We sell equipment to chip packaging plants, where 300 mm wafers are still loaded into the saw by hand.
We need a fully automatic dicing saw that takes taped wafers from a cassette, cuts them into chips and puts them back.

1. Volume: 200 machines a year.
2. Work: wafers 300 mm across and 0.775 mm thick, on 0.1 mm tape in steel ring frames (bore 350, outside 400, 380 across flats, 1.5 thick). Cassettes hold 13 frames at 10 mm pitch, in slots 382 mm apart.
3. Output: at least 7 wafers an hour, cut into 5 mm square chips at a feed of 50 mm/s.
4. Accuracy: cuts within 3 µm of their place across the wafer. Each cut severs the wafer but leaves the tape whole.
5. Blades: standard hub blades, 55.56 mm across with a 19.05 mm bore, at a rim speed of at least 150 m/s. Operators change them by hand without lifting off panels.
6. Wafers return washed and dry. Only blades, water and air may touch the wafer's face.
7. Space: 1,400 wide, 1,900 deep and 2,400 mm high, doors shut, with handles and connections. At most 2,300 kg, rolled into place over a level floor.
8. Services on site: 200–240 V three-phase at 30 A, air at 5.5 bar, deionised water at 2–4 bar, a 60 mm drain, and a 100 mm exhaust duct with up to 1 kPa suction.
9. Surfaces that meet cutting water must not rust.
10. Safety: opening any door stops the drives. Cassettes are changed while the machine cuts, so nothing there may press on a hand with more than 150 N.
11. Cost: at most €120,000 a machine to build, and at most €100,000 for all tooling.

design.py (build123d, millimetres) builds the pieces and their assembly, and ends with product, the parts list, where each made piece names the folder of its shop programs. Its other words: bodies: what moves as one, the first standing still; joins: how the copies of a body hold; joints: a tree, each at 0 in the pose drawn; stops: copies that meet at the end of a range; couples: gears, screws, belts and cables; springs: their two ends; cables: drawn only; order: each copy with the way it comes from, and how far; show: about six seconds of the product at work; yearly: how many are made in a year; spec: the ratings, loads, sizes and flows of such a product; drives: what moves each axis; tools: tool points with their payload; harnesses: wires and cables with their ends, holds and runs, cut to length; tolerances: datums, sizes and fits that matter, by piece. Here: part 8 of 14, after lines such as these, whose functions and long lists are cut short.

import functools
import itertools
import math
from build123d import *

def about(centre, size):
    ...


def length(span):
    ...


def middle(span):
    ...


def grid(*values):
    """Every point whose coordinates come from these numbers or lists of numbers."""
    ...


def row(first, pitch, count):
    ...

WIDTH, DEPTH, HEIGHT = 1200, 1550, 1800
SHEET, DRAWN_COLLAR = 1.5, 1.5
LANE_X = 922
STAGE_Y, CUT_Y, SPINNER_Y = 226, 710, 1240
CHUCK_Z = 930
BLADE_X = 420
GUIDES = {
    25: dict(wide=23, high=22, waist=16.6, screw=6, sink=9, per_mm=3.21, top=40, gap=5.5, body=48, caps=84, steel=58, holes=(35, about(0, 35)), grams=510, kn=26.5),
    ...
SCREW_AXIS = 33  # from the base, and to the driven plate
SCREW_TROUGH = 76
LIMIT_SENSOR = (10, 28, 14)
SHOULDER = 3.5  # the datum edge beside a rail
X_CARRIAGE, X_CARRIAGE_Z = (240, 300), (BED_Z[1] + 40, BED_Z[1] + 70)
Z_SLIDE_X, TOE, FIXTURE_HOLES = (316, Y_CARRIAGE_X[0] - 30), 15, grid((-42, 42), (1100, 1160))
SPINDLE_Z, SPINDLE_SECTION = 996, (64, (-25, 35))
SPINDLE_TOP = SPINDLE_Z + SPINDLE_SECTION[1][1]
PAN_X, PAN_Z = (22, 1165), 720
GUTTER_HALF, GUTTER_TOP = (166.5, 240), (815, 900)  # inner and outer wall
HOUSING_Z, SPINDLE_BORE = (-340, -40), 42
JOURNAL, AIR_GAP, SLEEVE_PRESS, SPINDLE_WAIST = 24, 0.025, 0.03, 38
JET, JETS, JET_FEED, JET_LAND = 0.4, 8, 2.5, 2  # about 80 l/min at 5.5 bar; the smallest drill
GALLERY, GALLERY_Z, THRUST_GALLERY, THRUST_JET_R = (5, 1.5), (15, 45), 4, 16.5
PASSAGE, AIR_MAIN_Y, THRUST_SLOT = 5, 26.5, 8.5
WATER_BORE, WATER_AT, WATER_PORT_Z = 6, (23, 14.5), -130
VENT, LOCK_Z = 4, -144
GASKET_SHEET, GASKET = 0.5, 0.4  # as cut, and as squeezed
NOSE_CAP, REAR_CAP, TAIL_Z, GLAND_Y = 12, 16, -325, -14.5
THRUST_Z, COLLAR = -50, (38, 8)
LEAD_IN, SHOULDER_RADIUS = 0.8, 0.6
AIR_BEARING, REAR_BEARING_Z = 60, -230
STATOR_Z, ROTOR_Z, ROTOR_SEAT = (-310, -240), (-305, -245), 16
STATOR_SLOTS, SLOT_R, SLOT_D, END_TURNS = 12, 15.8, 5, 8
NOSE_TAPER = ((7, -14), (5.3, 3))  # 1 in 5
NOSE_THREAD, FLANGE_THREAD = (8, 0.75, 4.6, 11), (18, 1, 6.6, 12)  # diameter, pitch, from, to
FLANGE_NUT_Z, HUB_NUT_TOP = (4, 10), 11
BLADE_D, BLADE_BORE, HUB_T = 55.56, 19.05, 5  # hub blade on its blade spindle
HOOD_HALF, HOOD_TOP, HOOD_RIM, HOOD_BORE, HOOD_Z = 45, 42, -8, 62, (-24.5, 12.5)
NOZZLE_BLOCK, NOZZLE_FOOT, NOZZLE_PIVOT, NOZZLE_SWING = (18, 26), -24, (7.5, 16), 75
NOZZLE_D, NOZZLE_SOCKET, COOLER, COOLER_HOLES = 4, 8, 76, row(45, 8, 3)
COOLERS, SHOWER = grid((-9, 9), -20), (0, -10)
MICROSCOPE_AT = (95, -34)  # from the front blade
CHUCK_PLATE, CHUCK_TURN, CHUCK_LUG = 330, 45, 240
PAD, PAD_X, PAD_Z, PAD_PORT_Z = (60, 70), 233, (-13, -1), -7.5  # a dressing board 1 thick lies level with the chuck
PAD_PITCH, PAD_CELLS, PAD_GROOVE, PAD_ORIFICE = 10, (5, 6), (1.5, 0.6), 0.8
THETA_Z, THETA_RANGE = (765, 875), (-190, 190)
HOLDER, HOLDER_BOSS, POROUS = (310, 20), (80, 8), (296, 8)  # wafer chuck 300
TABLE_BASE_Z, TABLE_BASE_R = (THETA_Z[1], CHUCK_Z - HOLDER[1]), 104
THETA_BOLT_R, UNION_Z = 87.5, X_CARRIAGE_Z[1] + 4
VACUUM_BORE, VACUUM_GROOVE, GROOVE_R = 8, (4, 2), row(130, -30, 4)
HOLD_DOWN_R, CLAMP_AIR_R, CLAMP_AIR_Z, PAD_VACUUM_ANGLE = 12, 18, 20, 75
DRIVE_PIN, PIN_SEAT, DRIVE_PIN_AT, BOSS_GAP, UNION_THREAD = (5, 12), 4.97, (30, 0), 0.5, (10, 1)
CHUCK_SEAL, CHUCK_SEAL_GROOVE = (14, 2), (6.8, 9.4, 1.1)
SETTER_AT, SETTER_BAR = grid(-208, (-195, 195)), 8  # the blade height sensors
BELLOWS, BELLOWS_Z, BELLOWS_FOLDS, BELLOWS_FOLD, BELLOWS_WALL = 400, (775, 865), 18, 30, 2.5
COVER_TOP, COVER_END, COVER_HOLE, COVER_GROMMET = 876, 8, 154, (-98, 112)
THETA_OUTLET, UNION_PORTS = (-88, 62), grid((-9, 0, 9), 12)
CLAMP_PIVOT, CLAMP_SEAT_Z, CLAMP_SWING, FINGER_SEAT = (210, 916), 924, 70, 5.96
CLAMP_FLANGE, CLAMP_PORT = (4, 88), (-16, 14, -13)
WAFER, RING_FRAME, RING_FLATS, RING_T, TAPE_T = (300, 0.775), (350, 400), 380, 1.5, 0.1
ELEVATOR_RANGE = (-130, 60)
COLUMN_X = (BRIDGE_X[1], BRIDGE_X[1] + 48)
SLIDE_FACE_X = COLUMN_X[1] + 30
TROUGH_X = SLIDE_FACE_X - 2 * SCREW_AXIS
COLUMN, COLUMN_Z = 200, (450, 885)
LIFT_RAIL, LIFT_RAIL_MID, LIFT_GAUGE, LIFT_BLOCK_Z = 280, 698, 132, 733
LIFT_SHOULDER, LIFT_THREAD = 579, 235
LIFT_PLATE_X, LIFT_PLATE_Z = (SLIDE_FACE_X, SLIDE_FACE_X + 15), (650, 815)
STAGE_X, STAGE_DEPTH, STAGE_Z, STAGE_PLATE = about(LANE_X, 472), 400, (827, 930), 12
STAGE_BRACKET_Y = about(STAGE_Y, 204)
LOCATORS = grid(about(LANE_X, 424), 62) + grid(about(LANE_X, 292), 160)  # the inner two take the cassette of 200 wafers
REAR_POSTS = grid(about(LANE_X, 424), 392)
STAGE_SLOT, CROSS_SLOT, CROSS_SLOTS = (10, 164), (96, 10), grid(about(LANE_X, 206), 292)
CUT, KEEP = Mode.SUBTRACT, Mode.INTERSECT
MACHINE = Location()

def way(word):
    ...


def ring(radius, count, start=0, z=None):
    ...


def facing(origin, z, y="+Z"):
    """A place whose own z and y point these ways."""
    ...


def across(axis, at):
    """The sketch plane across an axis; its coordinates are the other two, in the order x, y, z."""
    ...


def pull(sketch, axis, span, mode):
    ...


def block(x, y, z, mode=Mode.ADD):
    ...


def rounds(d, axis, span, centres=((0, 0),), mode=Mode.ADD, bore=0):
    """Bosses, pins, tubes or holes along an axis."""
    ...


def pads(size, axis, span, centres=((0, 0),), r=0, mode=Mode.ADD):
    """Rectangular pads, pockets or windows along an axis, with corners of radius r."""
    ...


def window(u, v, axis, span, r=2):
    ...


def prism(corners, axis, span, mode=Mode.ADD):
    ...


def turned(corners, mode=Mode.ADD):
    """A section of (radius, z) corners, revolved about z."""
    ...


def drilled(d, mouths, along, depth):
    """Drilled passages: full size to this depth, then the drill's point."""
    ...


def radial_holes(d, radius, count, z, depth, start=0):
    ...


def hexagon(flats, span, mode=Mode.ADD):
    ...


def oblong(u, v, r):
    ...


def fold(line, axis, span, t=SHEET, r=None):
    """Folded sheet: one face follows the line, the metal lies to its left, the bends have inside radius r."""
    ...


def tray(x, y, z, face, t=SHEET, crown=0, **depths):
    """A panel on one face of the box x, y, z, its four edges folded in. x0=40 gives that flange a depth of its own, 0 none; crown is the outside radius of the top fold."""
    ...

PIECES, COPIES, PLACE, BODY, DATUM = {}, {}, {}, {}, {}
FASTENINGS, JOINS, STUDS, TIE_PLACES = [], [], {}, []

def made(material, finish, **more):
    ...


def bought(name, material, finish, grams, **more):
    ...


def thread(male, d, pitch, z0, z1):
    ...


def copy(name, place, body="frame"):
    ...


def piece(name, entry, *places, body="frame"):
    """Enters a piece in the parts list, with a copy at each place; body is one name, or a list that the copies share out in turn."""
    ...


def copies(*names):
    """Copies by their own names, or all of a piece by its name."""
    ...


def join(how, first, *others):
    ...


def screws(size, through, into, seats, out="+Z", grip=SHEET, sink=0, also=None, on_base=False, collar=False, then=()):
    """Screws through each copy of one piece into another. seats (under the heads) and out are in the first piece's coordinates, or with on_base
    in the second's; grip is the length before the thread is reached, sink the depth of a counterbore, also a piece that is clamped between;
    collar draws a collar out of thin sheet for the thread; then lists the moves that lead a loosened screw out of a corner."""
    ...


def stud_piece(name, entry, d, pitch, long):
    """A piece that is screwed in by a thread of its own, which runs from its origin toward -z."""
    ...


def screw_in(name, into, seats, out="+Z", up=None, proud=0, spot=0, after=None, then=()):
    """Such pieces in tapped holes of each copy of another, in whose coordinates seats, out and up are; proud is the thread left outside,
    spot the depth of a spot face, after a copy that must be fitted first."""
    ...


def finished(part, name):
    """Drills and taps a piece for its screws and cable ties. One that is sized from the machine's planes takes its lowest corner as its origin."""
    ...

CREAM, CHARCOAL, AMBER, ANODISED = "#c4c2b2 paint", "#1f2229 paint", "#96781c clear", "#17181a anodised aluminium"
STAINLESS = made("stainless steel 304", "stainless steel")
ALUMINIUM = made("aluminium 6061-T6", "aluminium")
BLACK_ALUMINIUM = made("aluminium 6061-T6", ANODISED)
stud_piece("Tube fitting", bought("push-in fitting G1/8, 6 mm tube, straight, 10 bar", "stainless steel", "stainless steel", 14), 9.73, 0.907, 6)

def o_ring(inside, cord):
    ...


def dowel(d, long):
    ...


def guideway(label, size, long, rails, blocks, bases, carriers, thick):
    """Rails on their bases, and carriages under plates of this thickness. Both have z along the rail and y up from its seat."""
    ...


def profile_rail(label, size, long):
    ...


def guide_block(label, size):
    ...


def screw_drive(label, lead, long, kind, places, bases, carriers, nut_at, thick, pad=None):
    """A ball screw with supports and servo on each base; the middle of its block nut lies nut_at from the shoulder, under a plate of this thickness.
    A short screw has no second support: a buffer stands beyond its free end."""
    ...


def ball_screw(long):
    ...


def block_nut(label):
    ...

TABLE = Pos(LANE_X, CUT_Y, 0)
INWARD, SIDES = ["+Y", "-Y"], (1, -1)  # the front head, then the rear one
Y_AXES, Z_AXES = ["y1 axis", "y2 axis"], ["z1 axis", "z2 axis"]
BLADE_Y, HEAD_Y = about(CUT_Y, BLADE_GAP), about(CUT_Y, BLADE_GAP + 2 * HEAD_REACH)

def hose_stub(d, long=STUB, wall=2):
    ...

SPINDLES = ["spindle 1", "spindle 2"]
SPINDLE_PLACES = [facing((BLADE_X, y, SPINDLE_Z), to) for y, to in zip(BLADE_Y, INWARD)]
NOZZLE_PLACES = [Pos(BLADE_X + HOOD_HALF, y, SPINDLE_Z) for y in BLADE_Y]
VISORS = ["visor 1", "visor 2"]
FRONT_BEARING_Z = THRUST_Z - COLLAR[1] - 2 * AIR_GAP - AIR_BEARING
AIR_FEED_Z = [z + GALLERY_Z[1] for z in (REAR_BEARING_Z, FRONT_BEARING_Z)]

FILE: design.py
WATER_BORES = grid(about(0, 2 * WATER_AT[0]), WATER_AT[1])
HARD_STAINLESS, BRONZE = made("stainless steel 420", "ground steel"), made("phosphor bronze", "bronze")
piece("Spindle housing", STAINLESS, *SPINDLE_PLACES, body=Z_AXES)
piece("Front air bearing", BRONZE, *[p * Pos(0, 0, FRONT_BEARING_Z) for p in SPINDLE_PLACES], body=Z_AXES)
piece("Rear air bearing", BRONZE, *[p * Pos(0, 0, REAR_BEARING_Z) for p in SPINDLE_PLACES], body=Z_AXES)
piece("Thrust spacer", HARD_STAINLESS, *[p * Pos(0, 0, THRUST_Z) for p in SPINDLE_PLACES], body=Z_AXES)
piece("Thrust plate", BRONZE, *[p * Pos(0, 0, THRUST_Z) for p in SPINDLE_PLACES], body=Z_AXES)
piece("Spindle nose cap", STAINLESS, *[p * Pos(0, 0, HOUSING_Z[1]) for p in SPINDLE_PLACES], body=Z_AXES)
piece("Spindle gasket", made("rubber FKM", "black rubber"), *[p * Pos(0, 0, HOUSING_Z[0] - GASKET) for p in SPINDLE_PLACES], body=Z_AXES)
piece("Spindle rear cap", ALUMINIUM, *[p * Pos(0, 0, HOUSING_Z[0] - GASKET) for p in SPINDLE_PLACES], body=Z_AXES)
stud_piece("Earth brush", bought("sprung carbon brush 4 in an insulated holder M8 x 1, for contact set-up", "brass", "brass", 11), 8, 1, REAR_CAP)
piece("Spindle stator", made("electrical steel M270-35A", "grey steel"), *[p * Pos(0, 0, STATOR_Z[0]) for p in SPINDLE_PLACES], body=Z_AXES)
piece("Spindle coil", made("copper winding", "copper"), *[p * Pos(0, 0, STATOR_Z[0]) for p in SPINDLE_PLACES], body=Z_AXES)
# The rear spindle turns the other way, so its threads are left-handed
for hand, place, spindle in zip(("Right-hand", "Left-hand"), SPINDLE_PLACES, SPINDLES):
    piece(f"{hand} spindle shaft", HARD_STAINLESS | {"threads": [thread(True, *NOSE_THREAD)]}, place, body=spindle)
    piece(f"{hand} blade flange", HARD_STAINLESS | {"threads": [thread(True, *FLANGE_THREAD)]}, place, body=spindle)
    piece(f"{hand} flange nut", STAINLESS | {"threads": [thread(False, *NOSE_THREAD[:2], *FLANGE_NUT_Z)]}, place, body=spindle)
    piece(f"{hand} hub nut", STAINLESS | {"threads": [thread(False, *FLANGE_THREAD[:2], HUB_T, HUB_NUT_TOP)]}, place, body=spindle)
SHAFTS, FLANGES, FLANGE_NUTS, HUB_NUTS = [copies(f"Right-hand {name}", f"Left-hand {name}") for name in ("spindle shaft", "blade flange", "flange nut", "hub nut")]
piece("Spindle rotor magnet", bought("two-pole samarium-cobalt rotor magnet in a retaining sleeve, 23.8 x 16 x 60", "magnet SmCo", "nickel", 120), *[p * Pos(0, 0, ROTOR_Z[0]) for p in SPINDLE_PLACES], body=SPINDLES)
piece("Hub blade", bought("hub blade 55.56 x 19.05, nickel-bonded diamond", "aluminium", "aluminium", 12), *SPINDLE_PLACES, body=SPINDLES)
piece("Blade hood", STAINLESS, *SPINDLE_PLACES, body=Z_AXES)
piece("Breakage detector", bought("fibre-optic fork sensor, gap 4, raised 6 by its knob, 24 V", "stainless steel", "black plastic", 20), *SPINDLE_PLACES, body=Z_AXES)
piece("Nozzle block", STAINLESS, *NOZZLE_PLACES, body=VISORS)
piece("Blade visor", STAINLESS, *[p * Pos(0, s * (NOZZLE_BLOCK[1] + SHEET) / 2, 0) for p, s in zip(NOZZLE_PLACES, SIDES)], body=VISORS)
piece("Wave washer", {"bought": "DIN137 M6"} | STAINLESS, *[p * facing((NOZZLE_PIVOT[0], s * HOOD_Z[0], NOZZLE_PIVOT[1]), (0, -s, 0)) for p, s in zip(NOZZLE_PLACES, SIDES)], body=VISORS)
piece("Cooler nozzle", STAINLESS, *[p * facing((NOZZLE_SOCKET, y, z), "-X", (0, -y, 0)) for p in NOZZLE_PLACES for y, z in COOLERS], body=VISORS)
piece("Shower nozzle", STAINLESS, *[p * facing((NOZZLE_SOCKET, *SHOWER), "-X") for p in NOZZLE_PLACES], body=VISORS)
piece("Microscope bracket", BLACK_ALUMINIUM, Pos(BLADE_X, BLADE_Y[0], SPINDLE_TOP), body=Z_AXES[0])
piece("Microscope", bought("sealed alignment microscope with camera and ring light, 24 V 6 W", "aluminium", ANODISED, 620),
      Pos(BLADE_X + MICROSCOPE_AT[0], BLADE_Y[0] + MICROSCOPE_AT[1], SPINDLE_TOP + 12), body=Z_AXES[0])

CAP_SCREWS = grid((-25, 25), (-17, 28))
join("press", "Spindle housing", "Front air bearing", "Rear air bearing")
join("glue", "Spindle stator", "Spindle housing", "Spindle coil")
join("glue", "Spindle rotor magnet", SHAFTS)
join("solder", "Nozzle block", "Cooler nozzle", "Shower nozzle")  # silver-brazed by torch
join("weld", "Nozzle block", "Blade visor")
screws("Cap M4x16", "Spindle nose cap", "Spindle housing", [(*p, 7.5) for p in CAP_SCREWS], grip=7.5, sink=4.5)
screws("Cap M4x16", "Spindle rear cap", "Spindle housing", [(*p, -7.5) for p in CAP_SCREWS], "-Z", 7.5 + GASKET, REAR_CAP - 7.5, also="Spindle gasket")
screws("Cap M6x25", "Z slide", "Spindle housing", grid(about(BLADE_X, 44), (-38, 38), SPINDLE_TOP + TOE), grip=TOE)
screws("Cap M4x16", "Blade hood", "Spindle nose cap", grid((-12, 12), HOOD_TOP, HOUSING_Z[1] + 6), "+Y", 7)
screws("Cap M3x10", "Breakage detector", "Blade hood", grid((-14, 14), HOOD_TOP + 4, 0), "+Y", 4)
screws("Cap M5x20", "Microscope bracket", "Spindle housing-1", grid((-16, 16), (-76, -58), 12), grip=12)
screws("Button M4x12", "Microscope", "Microscope bracket", ring(31, 2, 45, 6), grip=6)
SPINDLE_FITTINGS = screw_in("Tube fitting", "Spindle housing", [(0, SPINDLE_SECTION[1][1], AIR_FEED_Z[0]), *[(x, SPINDLE_SECTION[1][1], WATER_PORT_Z) for x, _ in WATER_BORES]], "+Y")  # air, water in, water out
screw_in("Passage plug", "Spindle housing", [(0, SPINDLE_SECTION[1][1], AIR_FEED_Z[1])], "+Y")
SPINDLE_MOUNTINGS = screw_in("Tie mount", "Spindle housing", [(9, SPINDLE_SECTION[1][1], WATER_PORT_Z + 26)], "+Y", "+X")
screw_in("Earth brush", "Spindle rear cap", [(0, 0, -REAR_CAP)], "-Z")
screw_in("Lead gland", "Spindle rear cap", [(0, GLAND_Y, -REAR_CAP)], "-Z", "+Y")
NOZZLE_ELBOWS = screw_in("Tube elbow", "Nozzle block", [(NOZZLE_BLOCK[0], *p) for p in (*COOLERS, SHOWER)], "+X", "+Z")  # cutting water
for manifold, washer, s in zip(COPIES["Nozzle block"], COPIES["Wave washer"], SIDES):
    screw_in("Pivot screw", manifold, [(NOZZLE_PIVOT[0], -s * NOZZLE_BLOCK[1] / 2, NOZZLE_PIVOT[1])], (0, -s, 0), after=washer)


def spindle_section(span):
    block(about(0, SPINDLE_SECTION[0]), SPINDLE_SECTION[1], span)


def water_crossover():
    """The groove in the housing's rear face that joins the two water bores."""
    with BuildSketch() as groove:
        with BuildLine() as arc:
            RadiusArc(*WATER_BORES, math.hypot(*WATER_AT))
        SlotArc(arc.edge(), WATER_BORE - 1)
    return groove.sketch

def make_spindle_housing():
    wide, (bottom, top) = SPINDLE_SECTION
    with BuildPart() as housing:
        spindle_section(HOUSING_Z)
        rounds(SPINDLE_WAIST, "Z", HOUSING_Z, mode=CUT)
        for seat in ((HOUSING_Z[0], REAR_BEARING_Z + AIR_BEARING), (FRONT_BEARING_Z, HOUSING_Z[1])):
            rounds(SPINDLE_BORE, "Z", seat, mode=CUT)
        mouths = housing.edges().filter_by(GeomType.CIRCLE).sort_by(Axis.Z)
        chamfer([mouths[0], mouths[-1]], LEAD_IN)
        # air: a main, a feed to each bearing, and a slot to the thrust plate
        drilled(PASSAGE - 1, [(0, AIR_MAIN_Y, HOUSING_Z[1])], "-Z", HOUSING_Z[1] - AIR_FEED_Z[0])
        drilled(PASSAGE, grid(0, top, AIR_FEED_Z), "-Y", 16)
        pads((PASSAGE + 1, 15), "Z", (HOUSING_Z[1] - THRUST_SLOT, HOUSING_Z[1]), [(0, AIR_MAIN_Y - 4.5)], 2.5, CUT)
        # water: back along the stator on one side, and forward on the other
        drilled(WATER_BORE, [(*p, HOUSING_Z[0]) for p in WATER_BORES], "+Z", WATER_PORT_Z - HOUSING_Z[0] + 3)
        drilled(PASSAGE, [(x, top, WATER_PORT_Z) for x, _ in WATER_BORES], "-Y", top - WATER_AT[1])
        extrude(water_crossover().moved(Pos(0, 0, HOUSING_Z[0])), WATER_BORE, dir=way("+Z"), mode=CUT)
        # vents; a pin through the middle one locks the shaft for a blade change
        rounds(VENT, "X", about(0, wide), [(0, LOCK_Z)], CUT)
        drilled(VENT, grid(0, bottom, (THRUST_Z - COLLAR[1] / 2, TAIL_Z)), "+Y", 6)
    return finished(housing, "Spindle housing")


def gallery(z):
    rounds(SPINDLE_BORE + 2, "Z", about(z, GALLERY[0]), mode=CUT, bore=SPINDLE_BORE - 2 * GALLERY[1])


def thrust_jets(face, inward):
    """A gallery behind a thrust face, with its radial feeds and axial jets."""
    z, floor = face + inward * THRUST_GALLERY, SPINDLE_BORE / 2 - GALLERY[1]
    gallery(z)
    radial_holes(JET_FEED, floor, JETS, z, floor - THRUST_JET_R + 1, 180 / JETS)
    drilled(JET, ring(THRUST_JET_R, JETS, 180 / JETS, face), (0, 0, inward), THRUST_GALLERY - 1)


def air_bearing(thrust):
    inside, outside, floor = JOURNAL / 2 + AIR_GAP, (SPINDLE_BORE + SLEEVE_PRESS) / 2, SPINDLE_BORE / 2 - GALLERY[1]
    with BuildPart() as sleeve:
        turned([(inside, 0), (outside - 0.4, 0), (outside, 0.7), (outside, AIR_BEARING - 0.7), (outside - 0.4, AIR_BEARING),
                (inside + LEAD_IN, AIR_BEARING), (inside, AIR_BEARING - LEAD_IN)])
        for z in GALLERY_Z:
            gallery(z)
            radial_holes(JET_FEED, floor, JETS, z, floor - JOURNAL / 2 - JET_LAND, 180 / JETS)
            radial_holes(JET, JOURNAL / 2 + JET_LAND, JETS, z, JET_LAND + 0.2, 180 / JETS)
        if thrust:
            thrust_jets(AIR_BEARING, -1)
        link = GALLERY_Z[0] - 2, (AIR_BEARING - THRUST_GALLERY if thrust else GALLERY_Z[1]) + 2
        pads((8, length(link)), "Y", (floor, outside), [(0, middle(link))], 3.5, CUT)  # joins the galleries
    return sleeve.part


def make_front_air_bearing():
    return air_bearing(True)


def make_rear_air_bearing():
    return air_bearing(False)


def make_thrust_spacer():
    with BuildPart() as spacer:
        rounds(SPINDLE_BORE - 0.04, "Z", (-COLLAR[1] - 2 * AIR_GAP, 0), bore=COLLAR[0] + 0.5)
        rounds(SPINDLE_BORE, "Z", about(-COLLAR[1] / 2, VENT), mode=CUT, bore=SPINDLE_BORE - 1.4)
        radial_holes(3, SPINDLE_BORE / 2, 4, -COLLAR[1] / 2, 3)  # vents
    return spacer.part


def make_thrust_plate():
    with BuildPart() as plate:
        rounds(SPINDLE_BORE - 0.04, "Z", (0, HOUSING_Z[1] - THRUST_Z), bore=JOURNAL + 0.2)
        chamfer(plate.edges().group_by(Axis.Z)[0].sort_by(SortBy.RADIUS)[0], LEAD_IN)
        thrust_jets(0, 1)
    return plate.part


def make_spindle_nose_cap():
    with BuildPart() as cap:
        spindle_section((0, NOSE_CAP))
        rounds(36, "Z", (NOSE_CAP, NOSE_CAP + 10))
        rounds(JOURNAL + 0.2, "Z", (0, NOSE_CAP + 10), mode=CUT)  # the spent air leaves by this gap and keeps slurry out
    return finished(cap, "Spindle nose cap")


def make_spindle_gasket():
    with BuildPart() as gasket:
        spindle_section((0, GASKET_SHEET))
        rounds(SPINDLE_BORE, "Z", (0, GASKET_SHEET), mode=CUT)
    return finished(gasket, "Spindle gasket")


def make_spindle_rear_cap():
    with BuildPart() as cap:
        spindle_section((-REAR_CAP, 0))
    return finished(cap, "Spindle rear cap")


def make_earth_brush():
    tip = HOUSING_Z[0] - GASKET - REAR_CAP - TAIL_Z
    with BuildPart() as brush:
        turned([(0, tip), (2, tip), (2, tip + 2), (3.2, tip + 2), (3.2, -REAR_CAP), (4, -REAR_CAP), (4, 0), (1.5, 0), (1.5, 10), (0, 10)])
        hexagon(10, (0, 4))
    return brush.part


def make_spindle_stator():
    with BuildPart() as stack:
        with BuildSketch():
            Circle(SPINDLE_BORE / 2 - 0.03)
            Circle(12.5, mode=CUT)
            with PolarLocations(SLOT_R, STATOR_SLOTS):
                Circle(SLOT_D / 2, mode=CUT)
            with PolarLocations(13, STATOR_SLOTS):
                Rectangle(2, 1.5, mode=CUT)
        extrude(amount=length(STATOR_Z))
    return stack.part


def make_spindle_coil():
    with BuildPart() as winding:
        rounds(SLOT_D - 0.2, "Z", (0, length(STATOR_Z)), ring(SLOT_R, STATOR_SLOTS))
        for z in (-END_TURNS, length(STATOR_Z)):
            rounds(SPINDLE_BORE - 3, "Z", (z, z + END_TURNS), bore=JOURNAL + 2)
    return winding.part


def thread_end(d, pitch, start, end, shoulder):
    """The section of a male thread from its relief at a shoulder to its chamfered tip."""
    root = d / 2 - 0.8 * pitch
    return [(root, shoulder), (root, start), (d / 2, start), (d / 2, end - 0.8 * pitch), (root, end)]


def hand_mark(d, z):
    """The groove that tells a left-hand thread."""
    rounds(d + 1, "Z", about(z, 1.5), mode=CUT, bore=d - 0.8)


def spindle_shaft(left):
    r, face, seat = JOURNAL / 2, THRUST_Z - AIR_GAP, ROTOR_SEAT / 2 - 0.02
    collar = [(r, face - COLLAR[1], SHOULDER_RADIUS), (COLLAR[0] / 2, face - COLLAR[1]), (COLLAR[0] / 2, face), (r, face, SHOULDER_RADIUS)]
    nose = [(r, -17), (r - 1, -16), (NOSE_TAPER[0][0], -16, SHOULDER_RADIUS), *NOSE_TAPER, *thread_end(*NOSE_THREAD, NOSE_TAPER[1][1]), (0, NOSE_THREAD[3])]
    with BuildPart() as shaft:
        turned([(0, TAIL_Z), (seat - 1, TAIL_Z), (seat, TAIL_Z + 1), (seat, ROTOR_Z[1]), (r - 0.5, ROTOR_Z[1]), (r, ROTOR_Z[1] + 1), *collar, *nose])
        rounds(VENT, "X", about(0, JOURNAL), [(0, LOCK_Z)], CUT)
        if left:
            hand_mark(ROTOR_SEAT, TAIL_Z + 6)
    return shaft.part


def make_right_hand_spindle_shaft():
    return spindle_shaft(False)


def make_left_hand_spindle_shaft():
    return spindle_shaft(True)


def make_spindle_rotor_magnet():
    with BuildPart() as rotor:
        rounds(JOURNAL - 0.2, "Z", (0, length(ROTOR_Z)), bore=ROTOR_SEAT)
    return rotor.part


def blade_flange(left):
    seat, recess, shoulder = BLADE_BORE / 2 - 0.005, 6.7, HUB_T - 0.4
    with BuildPart() as flange:
        turned([*NOSE_TAPER[::-1], (13, NOSE_TAPER[0][1]), (13, -5, 2), (24, -2), (24, 0), (seat, 0), (seat, shoulder), *thread_end(*FLANGE_THREAD, shoulder),
                (recess, FLANGE_THREAD[3]), (recess, FLANGE_NUT_Z[0]), (NOSE_TAPER[1][0], FLANGE_NUT_Z[0])])
        if left:
            hand_mark(26, -11)
    return flange.part


def make_right_hand_blade_flange():
    return blade_flange(False)


def make_left_hand_blade_flange():
    return blade_flange(True)


def flange_nut(left):
    with BuildPart() as nut:
        rounds(13, "Z", FLANGE_NUT_Z, bore=NOSE_THREAD[0])
        pads((14, 2.5), "Z", about(FLANGE_NUT_Z[1], 3), mode=CUT)  # for the torque driver
        if left:
            hand_mark(13, FLANGE_NUT_Z[0] + 2.25)
    return nut.part


def make_right_hand_flange_nut():
    return flange_nut(False)


def make_left_hand_flange_nut():
    return flange_nut(True)


def make_hub_blade():
    with BuildPart() as blade:
        turned([(BLADE_BORE / 2, 0), (BLADE_D / 2, 0), (BLADE_D / 2, 0.05), (26.8, 0.05), (26.3, 0.8), (16, HUB_T), (BLADE_BORE / 2, HUB_T)])
    return blade.part


def hub_nut(left):
    with BuildPart() as nut:
        turned([(FLANGE_THREAD[0] / 2, HUB_T), (15, HUB_T), (15, HUB_NUT_TOP - 1), (14, HUB_NUT_TOP), (FLANGE_THREAD[0] / 2, HUB_NUT_TOP)])
        drilled(2.5, ring(11.8, 4, 0, HUB_NUT_TOP), "-Z", 3)  # for the pin wrench
        if left:
            hand_mark(30, HUB_T + 2.5)
    return nut.part


def make_right_hand_hub_nut():
    return hub_nut(False)


def make_left_hand_hub_nut():
    return hub_nut(True)


def make_blade_hood():
    """It has a lug for the nozzle block on either side, and so serves both spindles."""
    reach, high = HOOD_HALF + NOZZLE_PIVOT[0], NOZZLE_PIVOT[1]
    half = [(HOOD_HALF, HOOD_RIM), (HOOD_HALF, HOOD_TOP, 8)]
    lug = [(HOOD_HALF, HOOD_RIM), (reach + 7, HOOD_RIM, 7), (reach + 7, high + 7, 7), (HOOD_HALF, high + 7, 6.5), (HOOD_HALF, HOOD_TOP - 10)]
    with BuildPart() as hood:
        for side, front in ((half, HOOD_Z[1]), (lug, -NOZZLE_BLOCK[1] / 2)):
            prism(side + [(-x, *rest) for x, *rest in side[::-1]], "Z", (HOOD_Z[0], front))
        rounds(HOOD_BORE, "Z", HOOD_Z, mode=CUT)
        block(about(0, HOOD_BORE), (HOOD_RIM, 0), HOOD_Z, CUT)
        block((-20, 20), (SPINDLE_SECTION[1][1], HOOD_TOP), (HOUSING_Z[1], HOOD_Z[0]))
        rounds(16, "Y", (20, HOOD_TOP), mode=CUT)
        rounds(6, "Z", HOOD_Z, grid((-reach, reach), high), CUT)
    return finished(hood, "Blade hood")


def make_breakage_detector():
    with BuildPart() as fork:
        pads((38, 16), "Y", (HOOD_TOP, HOOD_TOP + 4), r=3)
        rounds(14, "Y", (HOOD_TOP + 4, HOOD_TOP + 22))
        pads((8, 4), "Y", (26, HOOD_TOP), grid(0, (-4, 4)))
    return finished(fork, "Breakage detector")


def make_nozzle_block():
    """It swings down with its nozzles and visor for a blade change, until its slanted top meets the hood."""
    (thick, wide), (r, high) = NOZZLE_BLOCK, NOZZLE_PIVOT
    corner = high + r * math.tan(math.radians(NOZZLE_SWING / 2))
    with BuildPart() as manifold:
        prism([(0, NOZZLE_FOOT), (thick, NOZZLE_FOOT), (thick, corner + thick / math.tan(math.radians(NOZZLE_SWING))), (0, corner, r)], "Y", about(0, wide))
        rounds(NOZZLE_D + 0.1, "X", (0, NOZZLE_SOCKET), [*COOLERS, SHOWER], CUT)
        rounds(3, "X", (0, thick), [*COOLERS, SHOWER], CUT)
    return finished(manifold, "Nozzle block")


def make_blade_visor():
    far = -2 * HOOD_HALF
    with BuildPart() as visor:
        prism([(NOZZLE_BLOCK[0] - 2, NOZZLE_FOOT + 2, 2), (NOZZLE_BLOCK[0] - 2, 10, 2), (-12, 32, 10), (far, 32, 12), (far, NOZZLE_FOOT + 2, 6)], "Y", about(0, SHEET))
    return visor.part


def make_wave_washer():
    with BuildPart() as washer:
        rounds(12, "Z", (0, 0.5), bore=6.4)
    return washer.part


def make_cooler_nozzle():
    """A tube with its end pressed shut and three holes toward the blade."""
    wall, shut = 0.5, COOLER - 3
    neck, flat = shut - 1.2 * NOZZLE_D, math.pi * (NOZZLE_D - wall) / 2 + wall
    with BuildPart() as nozzle:
        with BuildSketch(Plane.XY.offset(neck)):
            Circle(NOZZLE_D / 2)
        with BuildSketch(Plane.XY.offset(shut)) as pressed:
            SlotOverall(flat, 2 * wall)
        loft()
        extrude(pressed.sketch, COOLER - shut)
        rounds(NOZZLE_D, "Z", (0, neck), bore=NOZZLE_D - 2 * wall)
        rounds(1, "Y", (0, NOZZLE_D), grid(0, COOLER_HOLES), CUT)
    return nozzle.part


def make_shower_nozzle():
    with BuildPart() as nozzle:
        turned([(0.75, 0), (NOZZLE_D / 2, 0), (NOZZLE_D / 2, 19), (1.3, 22), (0.75, 22)])
        drilled(2.5, [(0, 0, 0)], "+Z", 16)
    return nozzle.part


def make_microscope_bracket():
    x, y = MICROSCOPE_AT
    with BuildPart() as bracket:
        prism([(-26, -85, 4), (x + 30, -85, 20), (x + 30, y + 30, 4), (x - 30, y + 30, 4), (x - 30, -48, 8), (-26, -48, 4)], "Z", (0, 12))
        rounds(38, "Z", (0, 12), [MICROSCOPE_AT], CUT)
    return finished(bracket, "Microscope bracket")


def make_microscope():
    with BuildPart() as scope:
        turned([(0, -58), (10, -58), (10, -62), (18, -62), (18, 0), (22, 0), (22, 70), (0, 70)])
        pads((56, 56), "Z", (0, 6), r=5)
        pads((32, 32), "Z", (70, 112), r=3)
    return finished(scope, "Microscope")


# ---------------------------------------------------------------- chuck table

TORQUE_MOTOR, CLAMP_ACTUATOR = "direct-drive table motor with absolute encoder and downward M17 socket, 200 across, 110 high, bore 50, 230 V, 20 N m, 400 rpm", "miniature air rotary actuator with through shaft, stainless, 0.3 N m"
ROTARY_UNION = "rotary union for vacuum and air, three ways, 46 x 131, stem M10 x 1 with two sealed face grooves"
BOSS_FLOOR_Z = TABLE_BASE_Z[1] - HOLDER_BOSS[1] - BOSS_GAP
CHUCK = TABLE * Pos(0, 0, CHUCK_Z) * Rot(0, 0, CHUCK_TURN)
CLAMP_FOOT = RING_FLATS / 2 - CLAMP_PIVOT[0]
PAD_LINES = [row(-cells * PAD_PITCH / 2, PAD_PITCH, cells + 1) for cells in PAD_CELLS]
CLAMPS = [f"clamp {k}" for k in (1, 2, 3, 4)]
CLAMP_PLACES = [TABLE * Rot(0, 0, a) * Pos(CLAMP_PIVOT[0], 0, CLAMP_PIVOT[1]) for a in row(0, 90, 4)]
COVER_X = about(LANE_X, X_CARRIAGE[0] + 2 * COVER_END)
BELLOWS_X = {"Left bellows": (PAN_X[0] + SHEET, COVER_X[0]), "Right bellows": (COVER_X[1], PAN_X[1] - SHEET)}
piece("Theta motor case", bought(TORQUE_MOTOR, "aluminium and steel", "black paint", 8400), TABLE * Pos(0, 0, THETA_Z[0]), body="x axis")
piece("Theta motor rotor", bought(TORQUE_MOTOR, "steel", "steel", 5600), TABLE * Pos(0, 0, THETA_Z[0]), body="theta")
piece("Table base", STAINLESS, TABLE * Pos(0, 0, TABLE_BASE_Z[0]), body="theta")
piece("Union body", bought(ROTARY_UNION, "aluminium", "aluminium", 380), TABLE * Pos(0, 0, UNION_Z), body="x axis")
piece("Union stem", bought(ROTARY_UNION, "stainless steel", "stainless steel", 420, threads=[thread(True, *UNION_THREAD, 0, 12)]), TABLE * Pos(0, 0, TABLE_BASE_Z[0]), body="theta")
piece("Chuck seal", {"bought": "ORING 14x2", "material": "rubber FKM"}, TABLE * Pos(0, 0, BOSS_FLOOR_Z - CHUCK_SEAL_GROOVE[2] + CHUCK_SEAL[1] / 2), body="theta")
TABLE_PIN = copy("Dowel pin", TABLE * Pos(*DRIVE_PIN_AT, BOSS_FLOOR_Z - DRIVE_PIN[1] / 2), "theta")
piece("Chuck holder", made("aluminium 6061-T6", "nickel"), CHUCK, body="theta")
piece("Chuck rim", made("ceramic Al2O3", "#f1efe6 plastic"), CHUCK, body="theta")
piece("Dressing pad", STAINLESS, *[CHUCK * Rot(0, 0, a) * Pos(PAD_X, 0, 0) for a in (0, 180)], body="theta")
piece("Porous plate", made("ceramic Al2O3", "#9b8886 plastic"), TABLE * Pos(0, 0, CHUCK_Z), body="theta")
piece("Clamp actuator", bought(CLAMP_ACTUATOR, "stainless steel", "stainless steel", 150), *CLAMP_PLACES, body="theta")
piece("Clamp shaft", bought(CLAMP_ACTUATOR, "stainless steel", "stainless steel", 15), *CLAMP_PLACES, body=CLAMPS)
piece("Clamp finger", STAINLESS, *[p * Pos(0, y, 0) for p in CLAMP_PLACES for y in (-31, 31)], body=CLAMPS)
piece("Water cover", STAINLESS, TABLE, body="x axis")
piece("Labyrinth collar", STAINLESS, TABLE * Pos(0, 0, COVER_TOP), body="x axis")
piece("Sensor bar", ALUMINIUM, TABLE * Pos(0, 0, COVER_TOP), body="x axis")
piece("Cover grommet", bought("rubber grommet for a 12 hole in 1.5 sheet, bore 8", "rubber EPDM", "black rubber", 1), TABLE * Pos(*COVER_GROMMET, COVER_TOP), body="x axis")
stud_piece("Blade height sensor", bought("sealed optical blade height sensor, fork 9, 24 V, stud M6", "stainless steel", "black plastic", 70), 6, 1, 7)
piece("Water cover end", STAINLESS, *[Pos(x, CUT_Y, 0) * Rot(0, 0, a) for x, a in zip(COVER_X, (0, 180))], body="x axis")
for name, (x0, x1) in BELLOWS_X.items():
    piece(name, bought("watertight way bellows 400 x 90 of fabric-reinforced rubber, 18 folds, 78 to 942 long", "rubber", "black rubber", 1002, flexible=True), Pos(x0, CUT_Y, BELLOWS_Z[0]))

join("glue", "Chuck holder", "Porous plate", "Chuck rim")
join("rests", "Chuck holder", "Table base")  # and is drawn down by a vacuum of its own under the boss
join("press", TABLE_PIN, "Table base")  # m6 in a reamed blind hole; the chuck keeps it in
join("weld", "Labyrinth collar", "Water cover")
join("snap", "Cover grommet", "Water cover")
join("press", "Clamp finger", "Clamp shaft")
screws("Cap M4x16", "Sensor bar", "Water cover end-1", grid(COVER_END / 2, (-150, 150), COVER_TOP + SETTER_BAR), grip=SETTER_BAR + SHEET, also="Water cover", on_base=True)
screws("Button M4x12", "Water cover", "Water cover end-2", grid(COVER_END / 2, (-150, 150), COVER_TOP), on_base=True)
screws("Cap M5x20", "X carriage", "Union body", grid(0, (-16, 16), -12), "-Z", 12, UNION_Z - X_CARRIAGE_Z[0] - 12, on_base=True)
screw_in("Blade height sensor", "Sensor bar", [(*p, SETTER_BAR) for p in SETTER_AT])
for x, y in ring(1, 4, 45):
    screw_in("Small tube fitting", "Table base", [((TABLE_BASE_R - 1) * x, (TABLE_BASE_R - 1) * y, CLAMP_AIR_Z)], (x, y, 0), spot=1)  # air to the clamps
screws("Cap M6x45", "X carriage", "Theta motor case", ring(THETA_BOLT_R, 6, 0, -37), "-Z", 37, 18, on_base=True)
screws("Cap M6x20", "Table base", "Theta motor rotor", ring(62.5, 6, 0, 12), grip=12, sink=23)
screws("Button M4x12", "Clamp actuator", "Chuck holder", grid(CLAMP_FOOT + CLAMP_FLANGE[0], about(0, CLAMP_FLANGE[1] - 12), 1), "+X", CLAMP_FLANGE[0])
screws("Button M4x12", "Chuck holder", "Dressing pad", grid(-14, (-22, 22), -HOLDER[1]), "-Z", HOLDER[1] + PAD_Z[0], on_base=True)
PAD_FITTINGS = [screw_in("Small tube fitting", "Table base", [((TABLE_BASE_R - 1) * x, (TABLE_BASE_R - 1) * y, CLAMP_AIR_Z)], (x, y, 0), spot=1)[0] for x, y in ring(1, 2, PAD_VACUUM_ANGLE)]
PAD_ELBOWS = screw_in("Tube elbow", "Dressing pad", [(PAD_PITCH / 2, PAD[1] / 2, PAD_PORT_Z)], "+Y", (-12, 0, -5))

for end in COPIES["Water cover end"]:
    screws("Countersunk M6x20", end, "X carriage", grid(0, (-70, 70), middle(X_CARRIAGE_Z)), "-X", COVER_END)
BELLOWS_FEET = grid(about(CUT_Y, BELLOWS - BELLOWS_FOLD), BELLOWS_Z[0] + 15)  # tapped end frames; those at the moving ends hook onto the water cover
screws("Button M4x8", "Pan front", "Left bellows", [(PAN_X[0], *p) for p in [(CUT_Y, BELLOWS_Z[1] - 15), *BELLOWS_FEET]], "-X")
screws("Button M4x8", "Pan end", "Right bellows", [(PAN_X[1], *p) for p in BELLOWS_FEET], "+X")


def make_theta_motor_case():
    with BuildPart() as case:
        turned([(25, 0), (98.5, 0), (100, 1.5), (100, 104.5), (98.5, 106), (75.3, 106), (75.3, 16.5), (25, 16.5)])
        rounds(20, "Z", (20, 50), [THETA_OUTLET])
    return finished(case, "Theta motor case")


def make_theta_motor_rotor():
    with BuildPart() as rotor:
        rounds(150, "Z", (16.8, length(THETA_Z)), bore=50)
    return finished(rotor, "Theta motor rotor")


def make_union_body():
    with BuildPart() as body:
        rounds(46, "Z", (0, 106))
        rounds(20.1, "Z", (20, 106), mode=CUT)
        rounds(7, "Y", (18, 30), UNION_PORTS, bore=4.2)  # wafer vacuum, table vacuum, clamp air
    return finished(body, "Union body")


def make_union_stem():
    with BuildPart() as stem:
        turned([(3, -110), (10, -110), (10, -20), (22, -20), (22, 0), (UNION_THREAD[0] / 2, 0), (UNION_THREAD[0] / 2, 12), (3, 12)])
        hexagon(6, (4, 12), CUT)
        for r in (HOLD_DOWN_R, CLAMP_AIR_R):
            rounds(2 * r + 3, "Z", (-3, 0), mode=CUT, bore=2 * r - 3)
    return stem.part


def make_chuck_seal():
    return o_ring(*CHUCK_SEAL)


def make_dowel_pin():
    return dowel(*DRIVE_PIN)


def make_table_base():
    top, floor, boss, hole = length(TABLE_BASE_Z), BOSS_FLOOR_Z - TABLE_BASE_Z[0], HOLDER_BOSS[0] / 2, UNION_THREAD[0] / 2
    inner, outer, deep = CHUCK_SEAL_GROOVE
    with BuildPart() as base:
        turned([(hole, 0), (75, 0), (75, 11), (TABLE_BASE_R - 6, 11), (TABLE_BASE_R - 6, 3), (TABLE_BASE_R, 3), (TABLE_BASE_R, top), (boss, top), (boss, floor), (hole, floor)])
        rounds(2 * outer, "Z", (floor - deep, floor), mode=CUT, bore=2 * inner)
        drilled(DRIVE_PIN[0], [(*DRIVE_PIN_AT, floor)], "-Z", DRIVE_PIN[1] / 2 + 2)
        rounds(3, "Z", (0, floor), [(-HOLD_DOWN_R, 0)], CUT)
        for groove, count, start in ((CLAMP_AIR_R, 4, 45), (HOLD_DOWN_R, 2, PAD_VACUUM_ANGLE)):
            drilled(3, ring(groove, count, start, 0), "+Z", CLAMP_AIR_Z)
            radial_holes(4, TABLE_BASE_R, count, CLAMP_AIR_Z, TABLE_BASE_R - groove + 2, start)
    return finished(base, "Table base")


def porous_chuck(rim, turn=0):
    """The bed of a porous plate, with its vacuum grooves and the boss that centres it; rim is the section of what stands round it."""
    (d, t), (boss, deep), floor, hole = HOLDER, HOLDER_BOSS, -POROUS[1], VACUUM_BORE / 2
    turned([(hole, -t - deep), (boss / 2 - 1, -t - deep), (boss / 2 - 0.03, 1 - t - deep), (boss / 2 - 0.03, -t), (d / 2, -t), *rim, (hole, floor)])
    wide, groove = VACUUM_GROOVE[0], (floor - VACUUM_GROOVE[1], floor)
    for r in GROOVE_R:
        rounds(2 * r + wide, "Z", groove, mode=CUT, bore=2 * r - wide)
    for size in ((2 * GROOVE_R[0], wide), (wide, 2 * GROOVE_R[0])):
        pads(size, "Z", groove, mode=CUT)
    drilled(DRIVE_PIN[0] + 0.2, ring(DRIVE_PIN_AT[0], 1, -turn, -t - deep), "+Z", 7)


def make_chuck_holder():
    """A square plate that seats the ring frame. Its cut corners lie under the frame's flats and carry the clamps; two lugs carry the pads."""
    side, lug, plate = CHUCK_PLATE / 2, PAD[1] / 2, (-HOLDER[1], CLAMP_SEAT_Z - CHUCK_Z)
    corner = RING_FLATS / math.sqrt(2) - side
    quarter = [(CHUCK_LUG, lug, 4), (side, lug, 11), (side, corner, 3), (corner, side, 3)]
    half = [(x, -y, r) for x, y, r in quarter[::-1]] + quarter
    with BuildPart() as holder:
        prism(half + [(-x, -y, r) for x, y, r in half], "Z", plate)
        rounds(HOLDER[0] + 0.2, "Z", (-POROUS[1], 0), mode=CUT)
        rounds(POROUS[0], "Z", plate, mode=CUT)
        pads((PAD[0], 2 * PAD[1]), "Z", PAD_Z, grid((-PAD_X, PAD_X), 0), mode=CUT)
        porous_chuck([(HOLDER[0] / 2, -POROUS[1])], CHUCK_TURN)
    return finished(holder, "Chuck holder")


def make_chuck_rim():  # dense ceramic: it seals the porous plate's edge
    with BuildPart() as rim:
        rounds(HOLDER[0], "Z", (-POROUS[1], 0), bore=POROUS[0])
    return rim.part


def make_dressing_pad():
    """Vacuum in its grooves holds the board on which a blade is dressed."""
    (xs, ys), (wide, deep), top = PAD_LINES, PAD_GROOVE, PAD_Z[1]
    with BuildPart() as pad:
        pads(PAD, "Z", PAD_Z, r=3)
        with BuildSketch(Plane.XY.offset(top)):
            with Locations(*grid(xs, 0)):
                SlotCenterToCenter(2 * ys[-1], wide, rotation=90)
            with Locations(*grid(0, ys)):
                SlotCenterToCenter(2 * xs[-1], wide)
        extrude(amount=-deep, mode=CUT)
        drilled(3, [(PAD_PITCH / 2, PAD[1] / 2, PAD_PORT_Z)], "-Y", PAD[1] / 2 - 2 * PAD_PITCH + 2)
        rounds(PAD_ORIFICE, "Z", (PAD_PORT_Z, top), [(PAD_PITCH / 2, 2 * PAD_PITCH)], CUT)
    return finished(pad, "Dressing pad")


def make_porous_plate():
    with BuildPart() as plate:
        rounds(POROUS[0] - 0.1, "Z", (-POROUS[1], 0))
    return plate.part


def make_clamp_actuator():
    (thick, wide), (x, y, z), half = CLAMP_FLANGE, CLAMP_PORT, CLAMP_SEAT_Z - CLAMP_PIVOT[1]
    with BuildPart() as case:
        prism(oblong((CLAMP_FOOT, 12), about(0, 56), 2), "Z", (-half, half))
        block((CLAMP_FOOT, CLAMP_FOOT + thick), about(0, wide), (-5, 7))
        rounds(6.1, "Y", (-28, 28), mode=CUT)
        pads((10, 10), "Z", (z - 4.5, -half), [(x + 12, y)], 2)
        rounds(7, "X", (x, x + 7), [(y, z)], bore=4.2)  # air opens it, a spring shuts it
    return finished(case, "Clamp actuator")


def make_clamp_shaft():
    with BuildPart() as shaft:
        rounds(6, "Y", (-33, 33))
        pads((6, 4), "Z", (2.5, 3), grid(0, (-31, 31)), mode=CUT)
    return shaft.part


def make_clamp_finger():
    grip = CLAMP_SEAT_Z + TAPE_T + RING_T - CLAMP_PIVOT[1]
    with BuildPart() as finger:
        prism([(6, -6, 5), (6, grip + 3.4, 5), (-29, grip + 3.4, 2), (-29, grip), (-14, grip, 2), (-6, -6, 4)], "Y", (-2, 2))
        with BuildSketch(across("Y", -2)) as flatted:
            Circle(FINGER_SEAT / 2)
            with Locations((0, 3.5)):
                Rectangle(6, 2, mode=CUT)
        pull(flatted, "Y", (-2, 2), CUT)
    return finger.part


def make_water_cover():
    half = BELLOWS / 2 + 3
    with BuildPart() as cover:
        fold([(half, BELLOWS_Z[0]), (half, COVER_TOP), (-half, COVER_TOP), (-half, BELLOWS_Z[0])], "X", about(0, length(COVER_X)))
        rounds(COVER_HOLE, "Z", (COVER_TOP - SHEET, COVER_TOP), mode=CUT)
        rounds(12, "Z", (COVER_TOP - SHEET, COVER_TOP), [COVER_GROMMET], CUT)
    return finished(cover, "Water cover")


def make_labyrinth_collar():
    return hose_stub(COVER_HOLE + 6, 8, SHEET)


def make_cover_grommet():
    with BuildPart() as grommet:
        turned([(4, -3), (7, -3), (7, -SHEET), (6, -SHEET), (6, 0), (8, 0), (8, 1.5, 1), (4, 1.5, 1)])
    return grommet.part


def make_sensor_bar():
    back, (x, y) = -length(COVER_X) / 2 - 6, SETTER_AT[1]
    half = [(back + 20, y + 13, 6), (x - 13, y + 13, 12), (x - 13, y - 13, 12), (back, y - 13, 10)]
    with BuildPart() as bar:
        prism(half + [(u, -v, r) for u, v, r in half[::-1]], "Z", (0, SETTER_BAR))
    return finished(bar, "Sensor bar")


def make_blade_height_sensor():
    high = CHUCK_Z + 1 - COVER_TOP - SETTER_BAR
    with BuildPart() as fork:
        pads((16, 22), "Z", (0, high), r=3)
        block((-8, 8), (-4.5, 4.5), (high - 8, high), CUT)
        rounds(6, "Z", (-7, 0))
    return fork.part


def make_water_cover_end():
    edge, top, foot, wall = BELLOWS / 2 + 3 - SHEET, COVER_TOP - SHEET, X_CARRIAGE_Z[0], GUTTER_HALF[0]
    half = [(56, X_CARRIAGE_Z[1] + 3, 2), (56, foot), (wall - 4, foot), (wall - 4, GUTTER_TOP[0] + 5, 3), (wall + 5.5, GUTTER_TOP[0] + 5, 3), (wall + 5.5, BELLOWS_Z[0]), (edge, BELLOWS_Z[0]), (edge, top, 2)]
    with BuildPart() as end:
        prism(half + [(-y, *rest) for y, *rest in half[::-1]], "X", (0, COVER_END))
    return finished(end, "Water cover end")


def concertina(long, flange, inset):
    """A block whose top and sides zigzag."""
    high = length(BELLOWS_Z)
    dents = [(flange + k * (long - 2 * flange) / (2 * BELLOWS_FOLDS), inset + (BELLOWS_FOLD - BELLOWS_WALL) * (k % 2)) for k in range(2 * BELLOWS_FOLDS + 1)]
    with BuildPart() as folds:
        prism([(x, d - BELLOWS / 2) for x, d in dents] + [(x, BELLOWS / 2 - d) for x, d in dents[::-1]], "Z", (-inset, high))
        prism([(flange, -inset), (long - flange, -inset)] + [(x, high - d) for x, d in dents[::-1]], "Y", about(0, BELLOWS), KEEP)
    return folds.part


def bellows(name):
    long, high, flange = length(BELLOWS_X[name]), length(BELLOWS_Z), 5
    with BuildPart() as cover:
        add(concertina(long, flange, 0))
        add(concertina(long, flange, BELLOWS_WALL), mode=CUT)
        for x in ((0, flange), (long - flange, long)):
            block(x, about(0, BELLOWS), (0, high))
            block(x, about(0, BELLOWS - 2 * BELLOWS_FOLD), (0, high - BELLOWS_FOLD), CUT)
    return finished(cover, name)


def make_left_bellows():
    return bellows("Left bellows")


def make_right_bellows():
    return bellows("Right bellows")


# ---------------------------------------------------------------- the work

WORK = "silicon wafer 300 on dicing tape in a film frame 300"
piece("Ring frame", bought(WORK, "stainless steel", "stainless steel", 300, prop=True), TABLE * Pos(0, 0, CLAMP_SEAT_Z + TAPE_T), body="theta")
piece("Wafer", bought(WORK, "silicon", "#59606e plastic", 128, prop=True), TABLE * Pos(0, 0, CHUCK_Z + TAPE_T), body="theta")
piece("Drawn tape", bought(WORK, "PVC", "#8fb4dc plastic", 14, prop=True), TABLE * Pos(0, 0, CHUCK_Z), body="theta")
join("rests", "Drawn tape", "Porous plate-1")  # and is held by the vacuum


def make_ring_frame():
    with BuildPart() as frame:
        rounds(RING_FRAME[1], "Z", (0, RING_T), bore=RING_FRAME[0])
        pads((RING_FLATS, RING_FLATS), "Z", (0, RING_T), mode=KEEP)
        prism([(-86, 190), (-86, 172), (-104, 190)], "Z", (0, RING_T), CUT)
        prism([(66, 192), (76.2, 174), (86.4, 192)], "Z", (0, RING_T), CUT)
    return frame.part


def make_wafer():
    with BuildPart() as wafer:
        rounds(WAFER[0], "Z", (0, WAFER[1]))
        prism([(-2, WAFER[0] / 2 + 1), (0, WAFER[0] / 2 - 1), (2, WAFER[0] / 2 + 1)], "Z", (0, WAFER[1]), CUT)
    return wafer.part


def make_drawn_tape():
    drop = CLAMP_SEAT_Z - CHUCK_Z
    underside = [(0, 0), (HOLDER[0] / 2, 0), (RING_FRAME[0] / 2 - 1, drop), (184, drop)]
    with BuildPart() as tape:
        turned(underside + [(r, z + TAPE_T) for r, z in underside[::-1]])
    return tape.part


# ---------------------------------------------------------------- elevator

STAGE_DECK_Z = STAGE_Z[0] + STAGE_PLATE
piece("Elevator column", ALUMINIUM, MACHINE)
piece("Elevator carriage", ALUMINIUM, MACHINE, body="elevator")
piece("Stage bracket", ALUMINIUM, *[Pos(LIFT_PLATE_X[1], y, STAGE_Z[0]) for y in STAGE_BRACKET_Y], body="elevator")
piece("Stage plate", BLACK_ALUMINIUM, MACHINE, body="elevator")
stud_piece("Stage post", ALUMINIUM, 10, 1.5, 11)
piece("Stage cover", STAINLESS, MACHINE, body="elevator")
stud_piece("Cassette sensor", bought("photoelectric sensor M12, diffuse, 300 mm, PNP 24 V", "stainless steel", "stainless steel", 35), 12, 1, STAGE_PLATE)
piece("Cassette locator", made("acetal (POM)", "black plastic"), *[Pos(*p, STAGE_Z[1]) for p in LOCATORS], body="elevator")
piece("Cassette stop", STAINLESS, Pos(LANE_X, STAGE_Y + STAGE_DEPTH / 2, STAGE_Z[1]), body="elevator")
join("weld", "Stage cover", "Cassette stop")  # spot welds
screws("Cap M8x25", "Elevator column", "Bed", grid(COLUMN_X[0] + 13, about(STAGE_Y, 176), 490), "+X", 13, 35)
screws("Cap M8x25", "Elevator column", "Bridge", grid(COLUMN_X[0] + 13, about(STAGE_Y, 176), 860), "+X", 13, 35)
guideway("Elevator", 20, LIFT_RAIL, [facing((COLUMN_X[1], y, LIFT_RAIL_MID), "+Z", "+X") for y in about(STAGE_Y, LIFT_GAUGE)],
         [facing((COLUMN_X[1], y, LIFT_BLOCK_Z), "+Z", "+X") for y in about(STAGE_Y, LIFT_GAUGE)], "Elevator column", "Elevator carriage", length(LIFT_PLATE_X))
screw_drive("Elevator", 5, LIFT_THREAD, "Brake servo", [facing((SLIDE_FACE_X - SCREW_AXIS, STAGE_Y, LIFT_SHOULDER), "+Z", "+X")],
            "Elevator column", "Elevator carriage", LIFT_BLOCK_Z - LIFT_SHOULDER, length(LIFT_PLATE_X))
screws("Cap M6x25", "Elevator carriage", "Stage bracket", grid(-8, 0, (-30, -160)), "-X", 8, 7, on_base=True)
screws("Cap M6x16", "Stage plate", "Stage bracket", grid((50, 330), 0, 5), grip=5, sink=7, on_base=True)
screw_in("Stage post", "Stage plate", [(*p, STAGE_DECK_Z) for p in LOCATORS + REAR_POSTS])
screw_in("Cassette sensor", "Stage plate", [(LANE_X, STAGE_Y, STAGE_DECK_Z)])
screw_in("Limit sensor", "Elevator column", grid(COLUMN_X[1], STAGE_Y - (LIFT_GAUGE + GUIDES[20]["body"] + LIMIT_SENSOR[0]) / 2 - 1, about(LIFT_RAIL_MID, length(ELEVATOR_RANGE) + 50)), "+X", "+Z")
screws("Cap M5x16", "Cassette locator", COPIES["Stage post"][:len(LOCATORS)], [(0, 0, 4)], grip=4 + SHEET, sink=6, also="Stage cover")
screws("Button M5x10", "Stage cover", COPIES["Stage post"][len(LOCATORS):], [(0, 0, STAGE_Z[1] - STAGE_DECK_Z)], on_base=True)


def make_elevator_column():
    with BuildPart() as column:
        block(COLUMN_X, about(STAGE_Y, COLUMN), COLUMN_Z)
        block((COLUMN_X[1], COLUMN_X[1] + SHOULDER), about(STAGE_Y, LIFT_GAUGE - GUIDES[20]["wide"]), COLUMN_Z)
        block((TROUGH_X, WIDTH), about(STAGE_Y, SCREW_TROUGH), COLUMN_Z, CUT)
    return finished(column, "Elevator column")


def make_elevator_carriage():
    with BuildPart() as plate:
        pads((220, length(LIFT_PLATE_Z)), "X", LIFT_PLATE_X, [(STAGE_Y, middle(LIFT_PLATE_Z))])
    return finished(plate, "Elevator carriage")


def make_elevator_rail():
    return profile_rail("Elevator", 20, LIFT_RAIL)


def make_elevator_guide_block():
    return guide_block("Elevator", 20)


def make_elevator_ball_screw():
    return ball_screw(LIFT_THREAD)


def make_elevator_ball_nut():
    return block_nut("Elevator")


def make_stage_bracket():
    foot = LIFT_PLATE_Z[0] - STAGE_Z[0]
    with BuildPart() as bracket:
        prism([(0, foot), (36, foot), (370, -24), (370, 0), (12, 0), (0, -12)], "Y", (-7.5, 7.5))
    return finished(bracket, "Stage bracket")


def make_stage_plate():
    with BuildPart() as plate:
        pads((length(STAGE_X) - 2 * SHEET - 0.4, STAGE_DEPTH - 2 * SHEET - 0.4), "Z", (STAGE_Z[0], STAGE_DECK_Z), [(LANE_X, STAGE_Y)], 3)
    return finished(plate, "Stage plate")


def studded_post(name, d, high):
    """A post with a stud below, and a cross hole for a tommy bar."""
    stud = STUDS[name]
    radius, root, long = stud["d"] / 2, stud["d"] / 2 - 0.8 * stud["pitch"], stud["length"]
    with BuildPart() as post:
        turned([(0, -long), (root, -long), (radius, radius - root - long), (radius, -3), (root, -3), (root, 0), (d / 2 - 1, 0), (d / 2, 1), (d / 2, high - 1), (d / 2 - 1, high), (0, high)])
        rounds(5, "X", about(0, d), [(0, 12)], CUT)
    return finished(post, name)


def make_stage_post():
    return studded_post("Stage post", 24, STAGE_Z[1] - SHEET - STAGE_DECK_Z)


def make_cassette_sensor():
    with BuildPart() as sensor:
        rounds(12, "Z", (-STAGE_PLATE, 56))
        hexagon(17, (0, 4))
        rounds(9, "Z", (55, 56), mode=CUT)
    return sensor.part


def make_stage_cover():
    front = STAGE_Y - STAGE_DEPTH / 2
    with BuildPart() as cover:
        tray(STAGE_X, about(STAGE_Y, STAGE_DEPTH), STAGE_Z, "+Z")
        window(about(LANE_X, 356), (front - 10, front + 40), "Z", (STAGE_Z[1] - 4, STAGE_Z[1]), 6)
        pads(STAGE_SLOT, "Z", about(STAGE_Z[1], 6), [(LANE_X, STAGE_Y - 6)], 4.9, CUT)  # for the cassette sensor
        pads(CROSS_SLOT, "Z", about(STAGE_Z[1], 6), CROSS_SLOTS, 4.9, CUT)
    return finished(cover, "Stage cover")
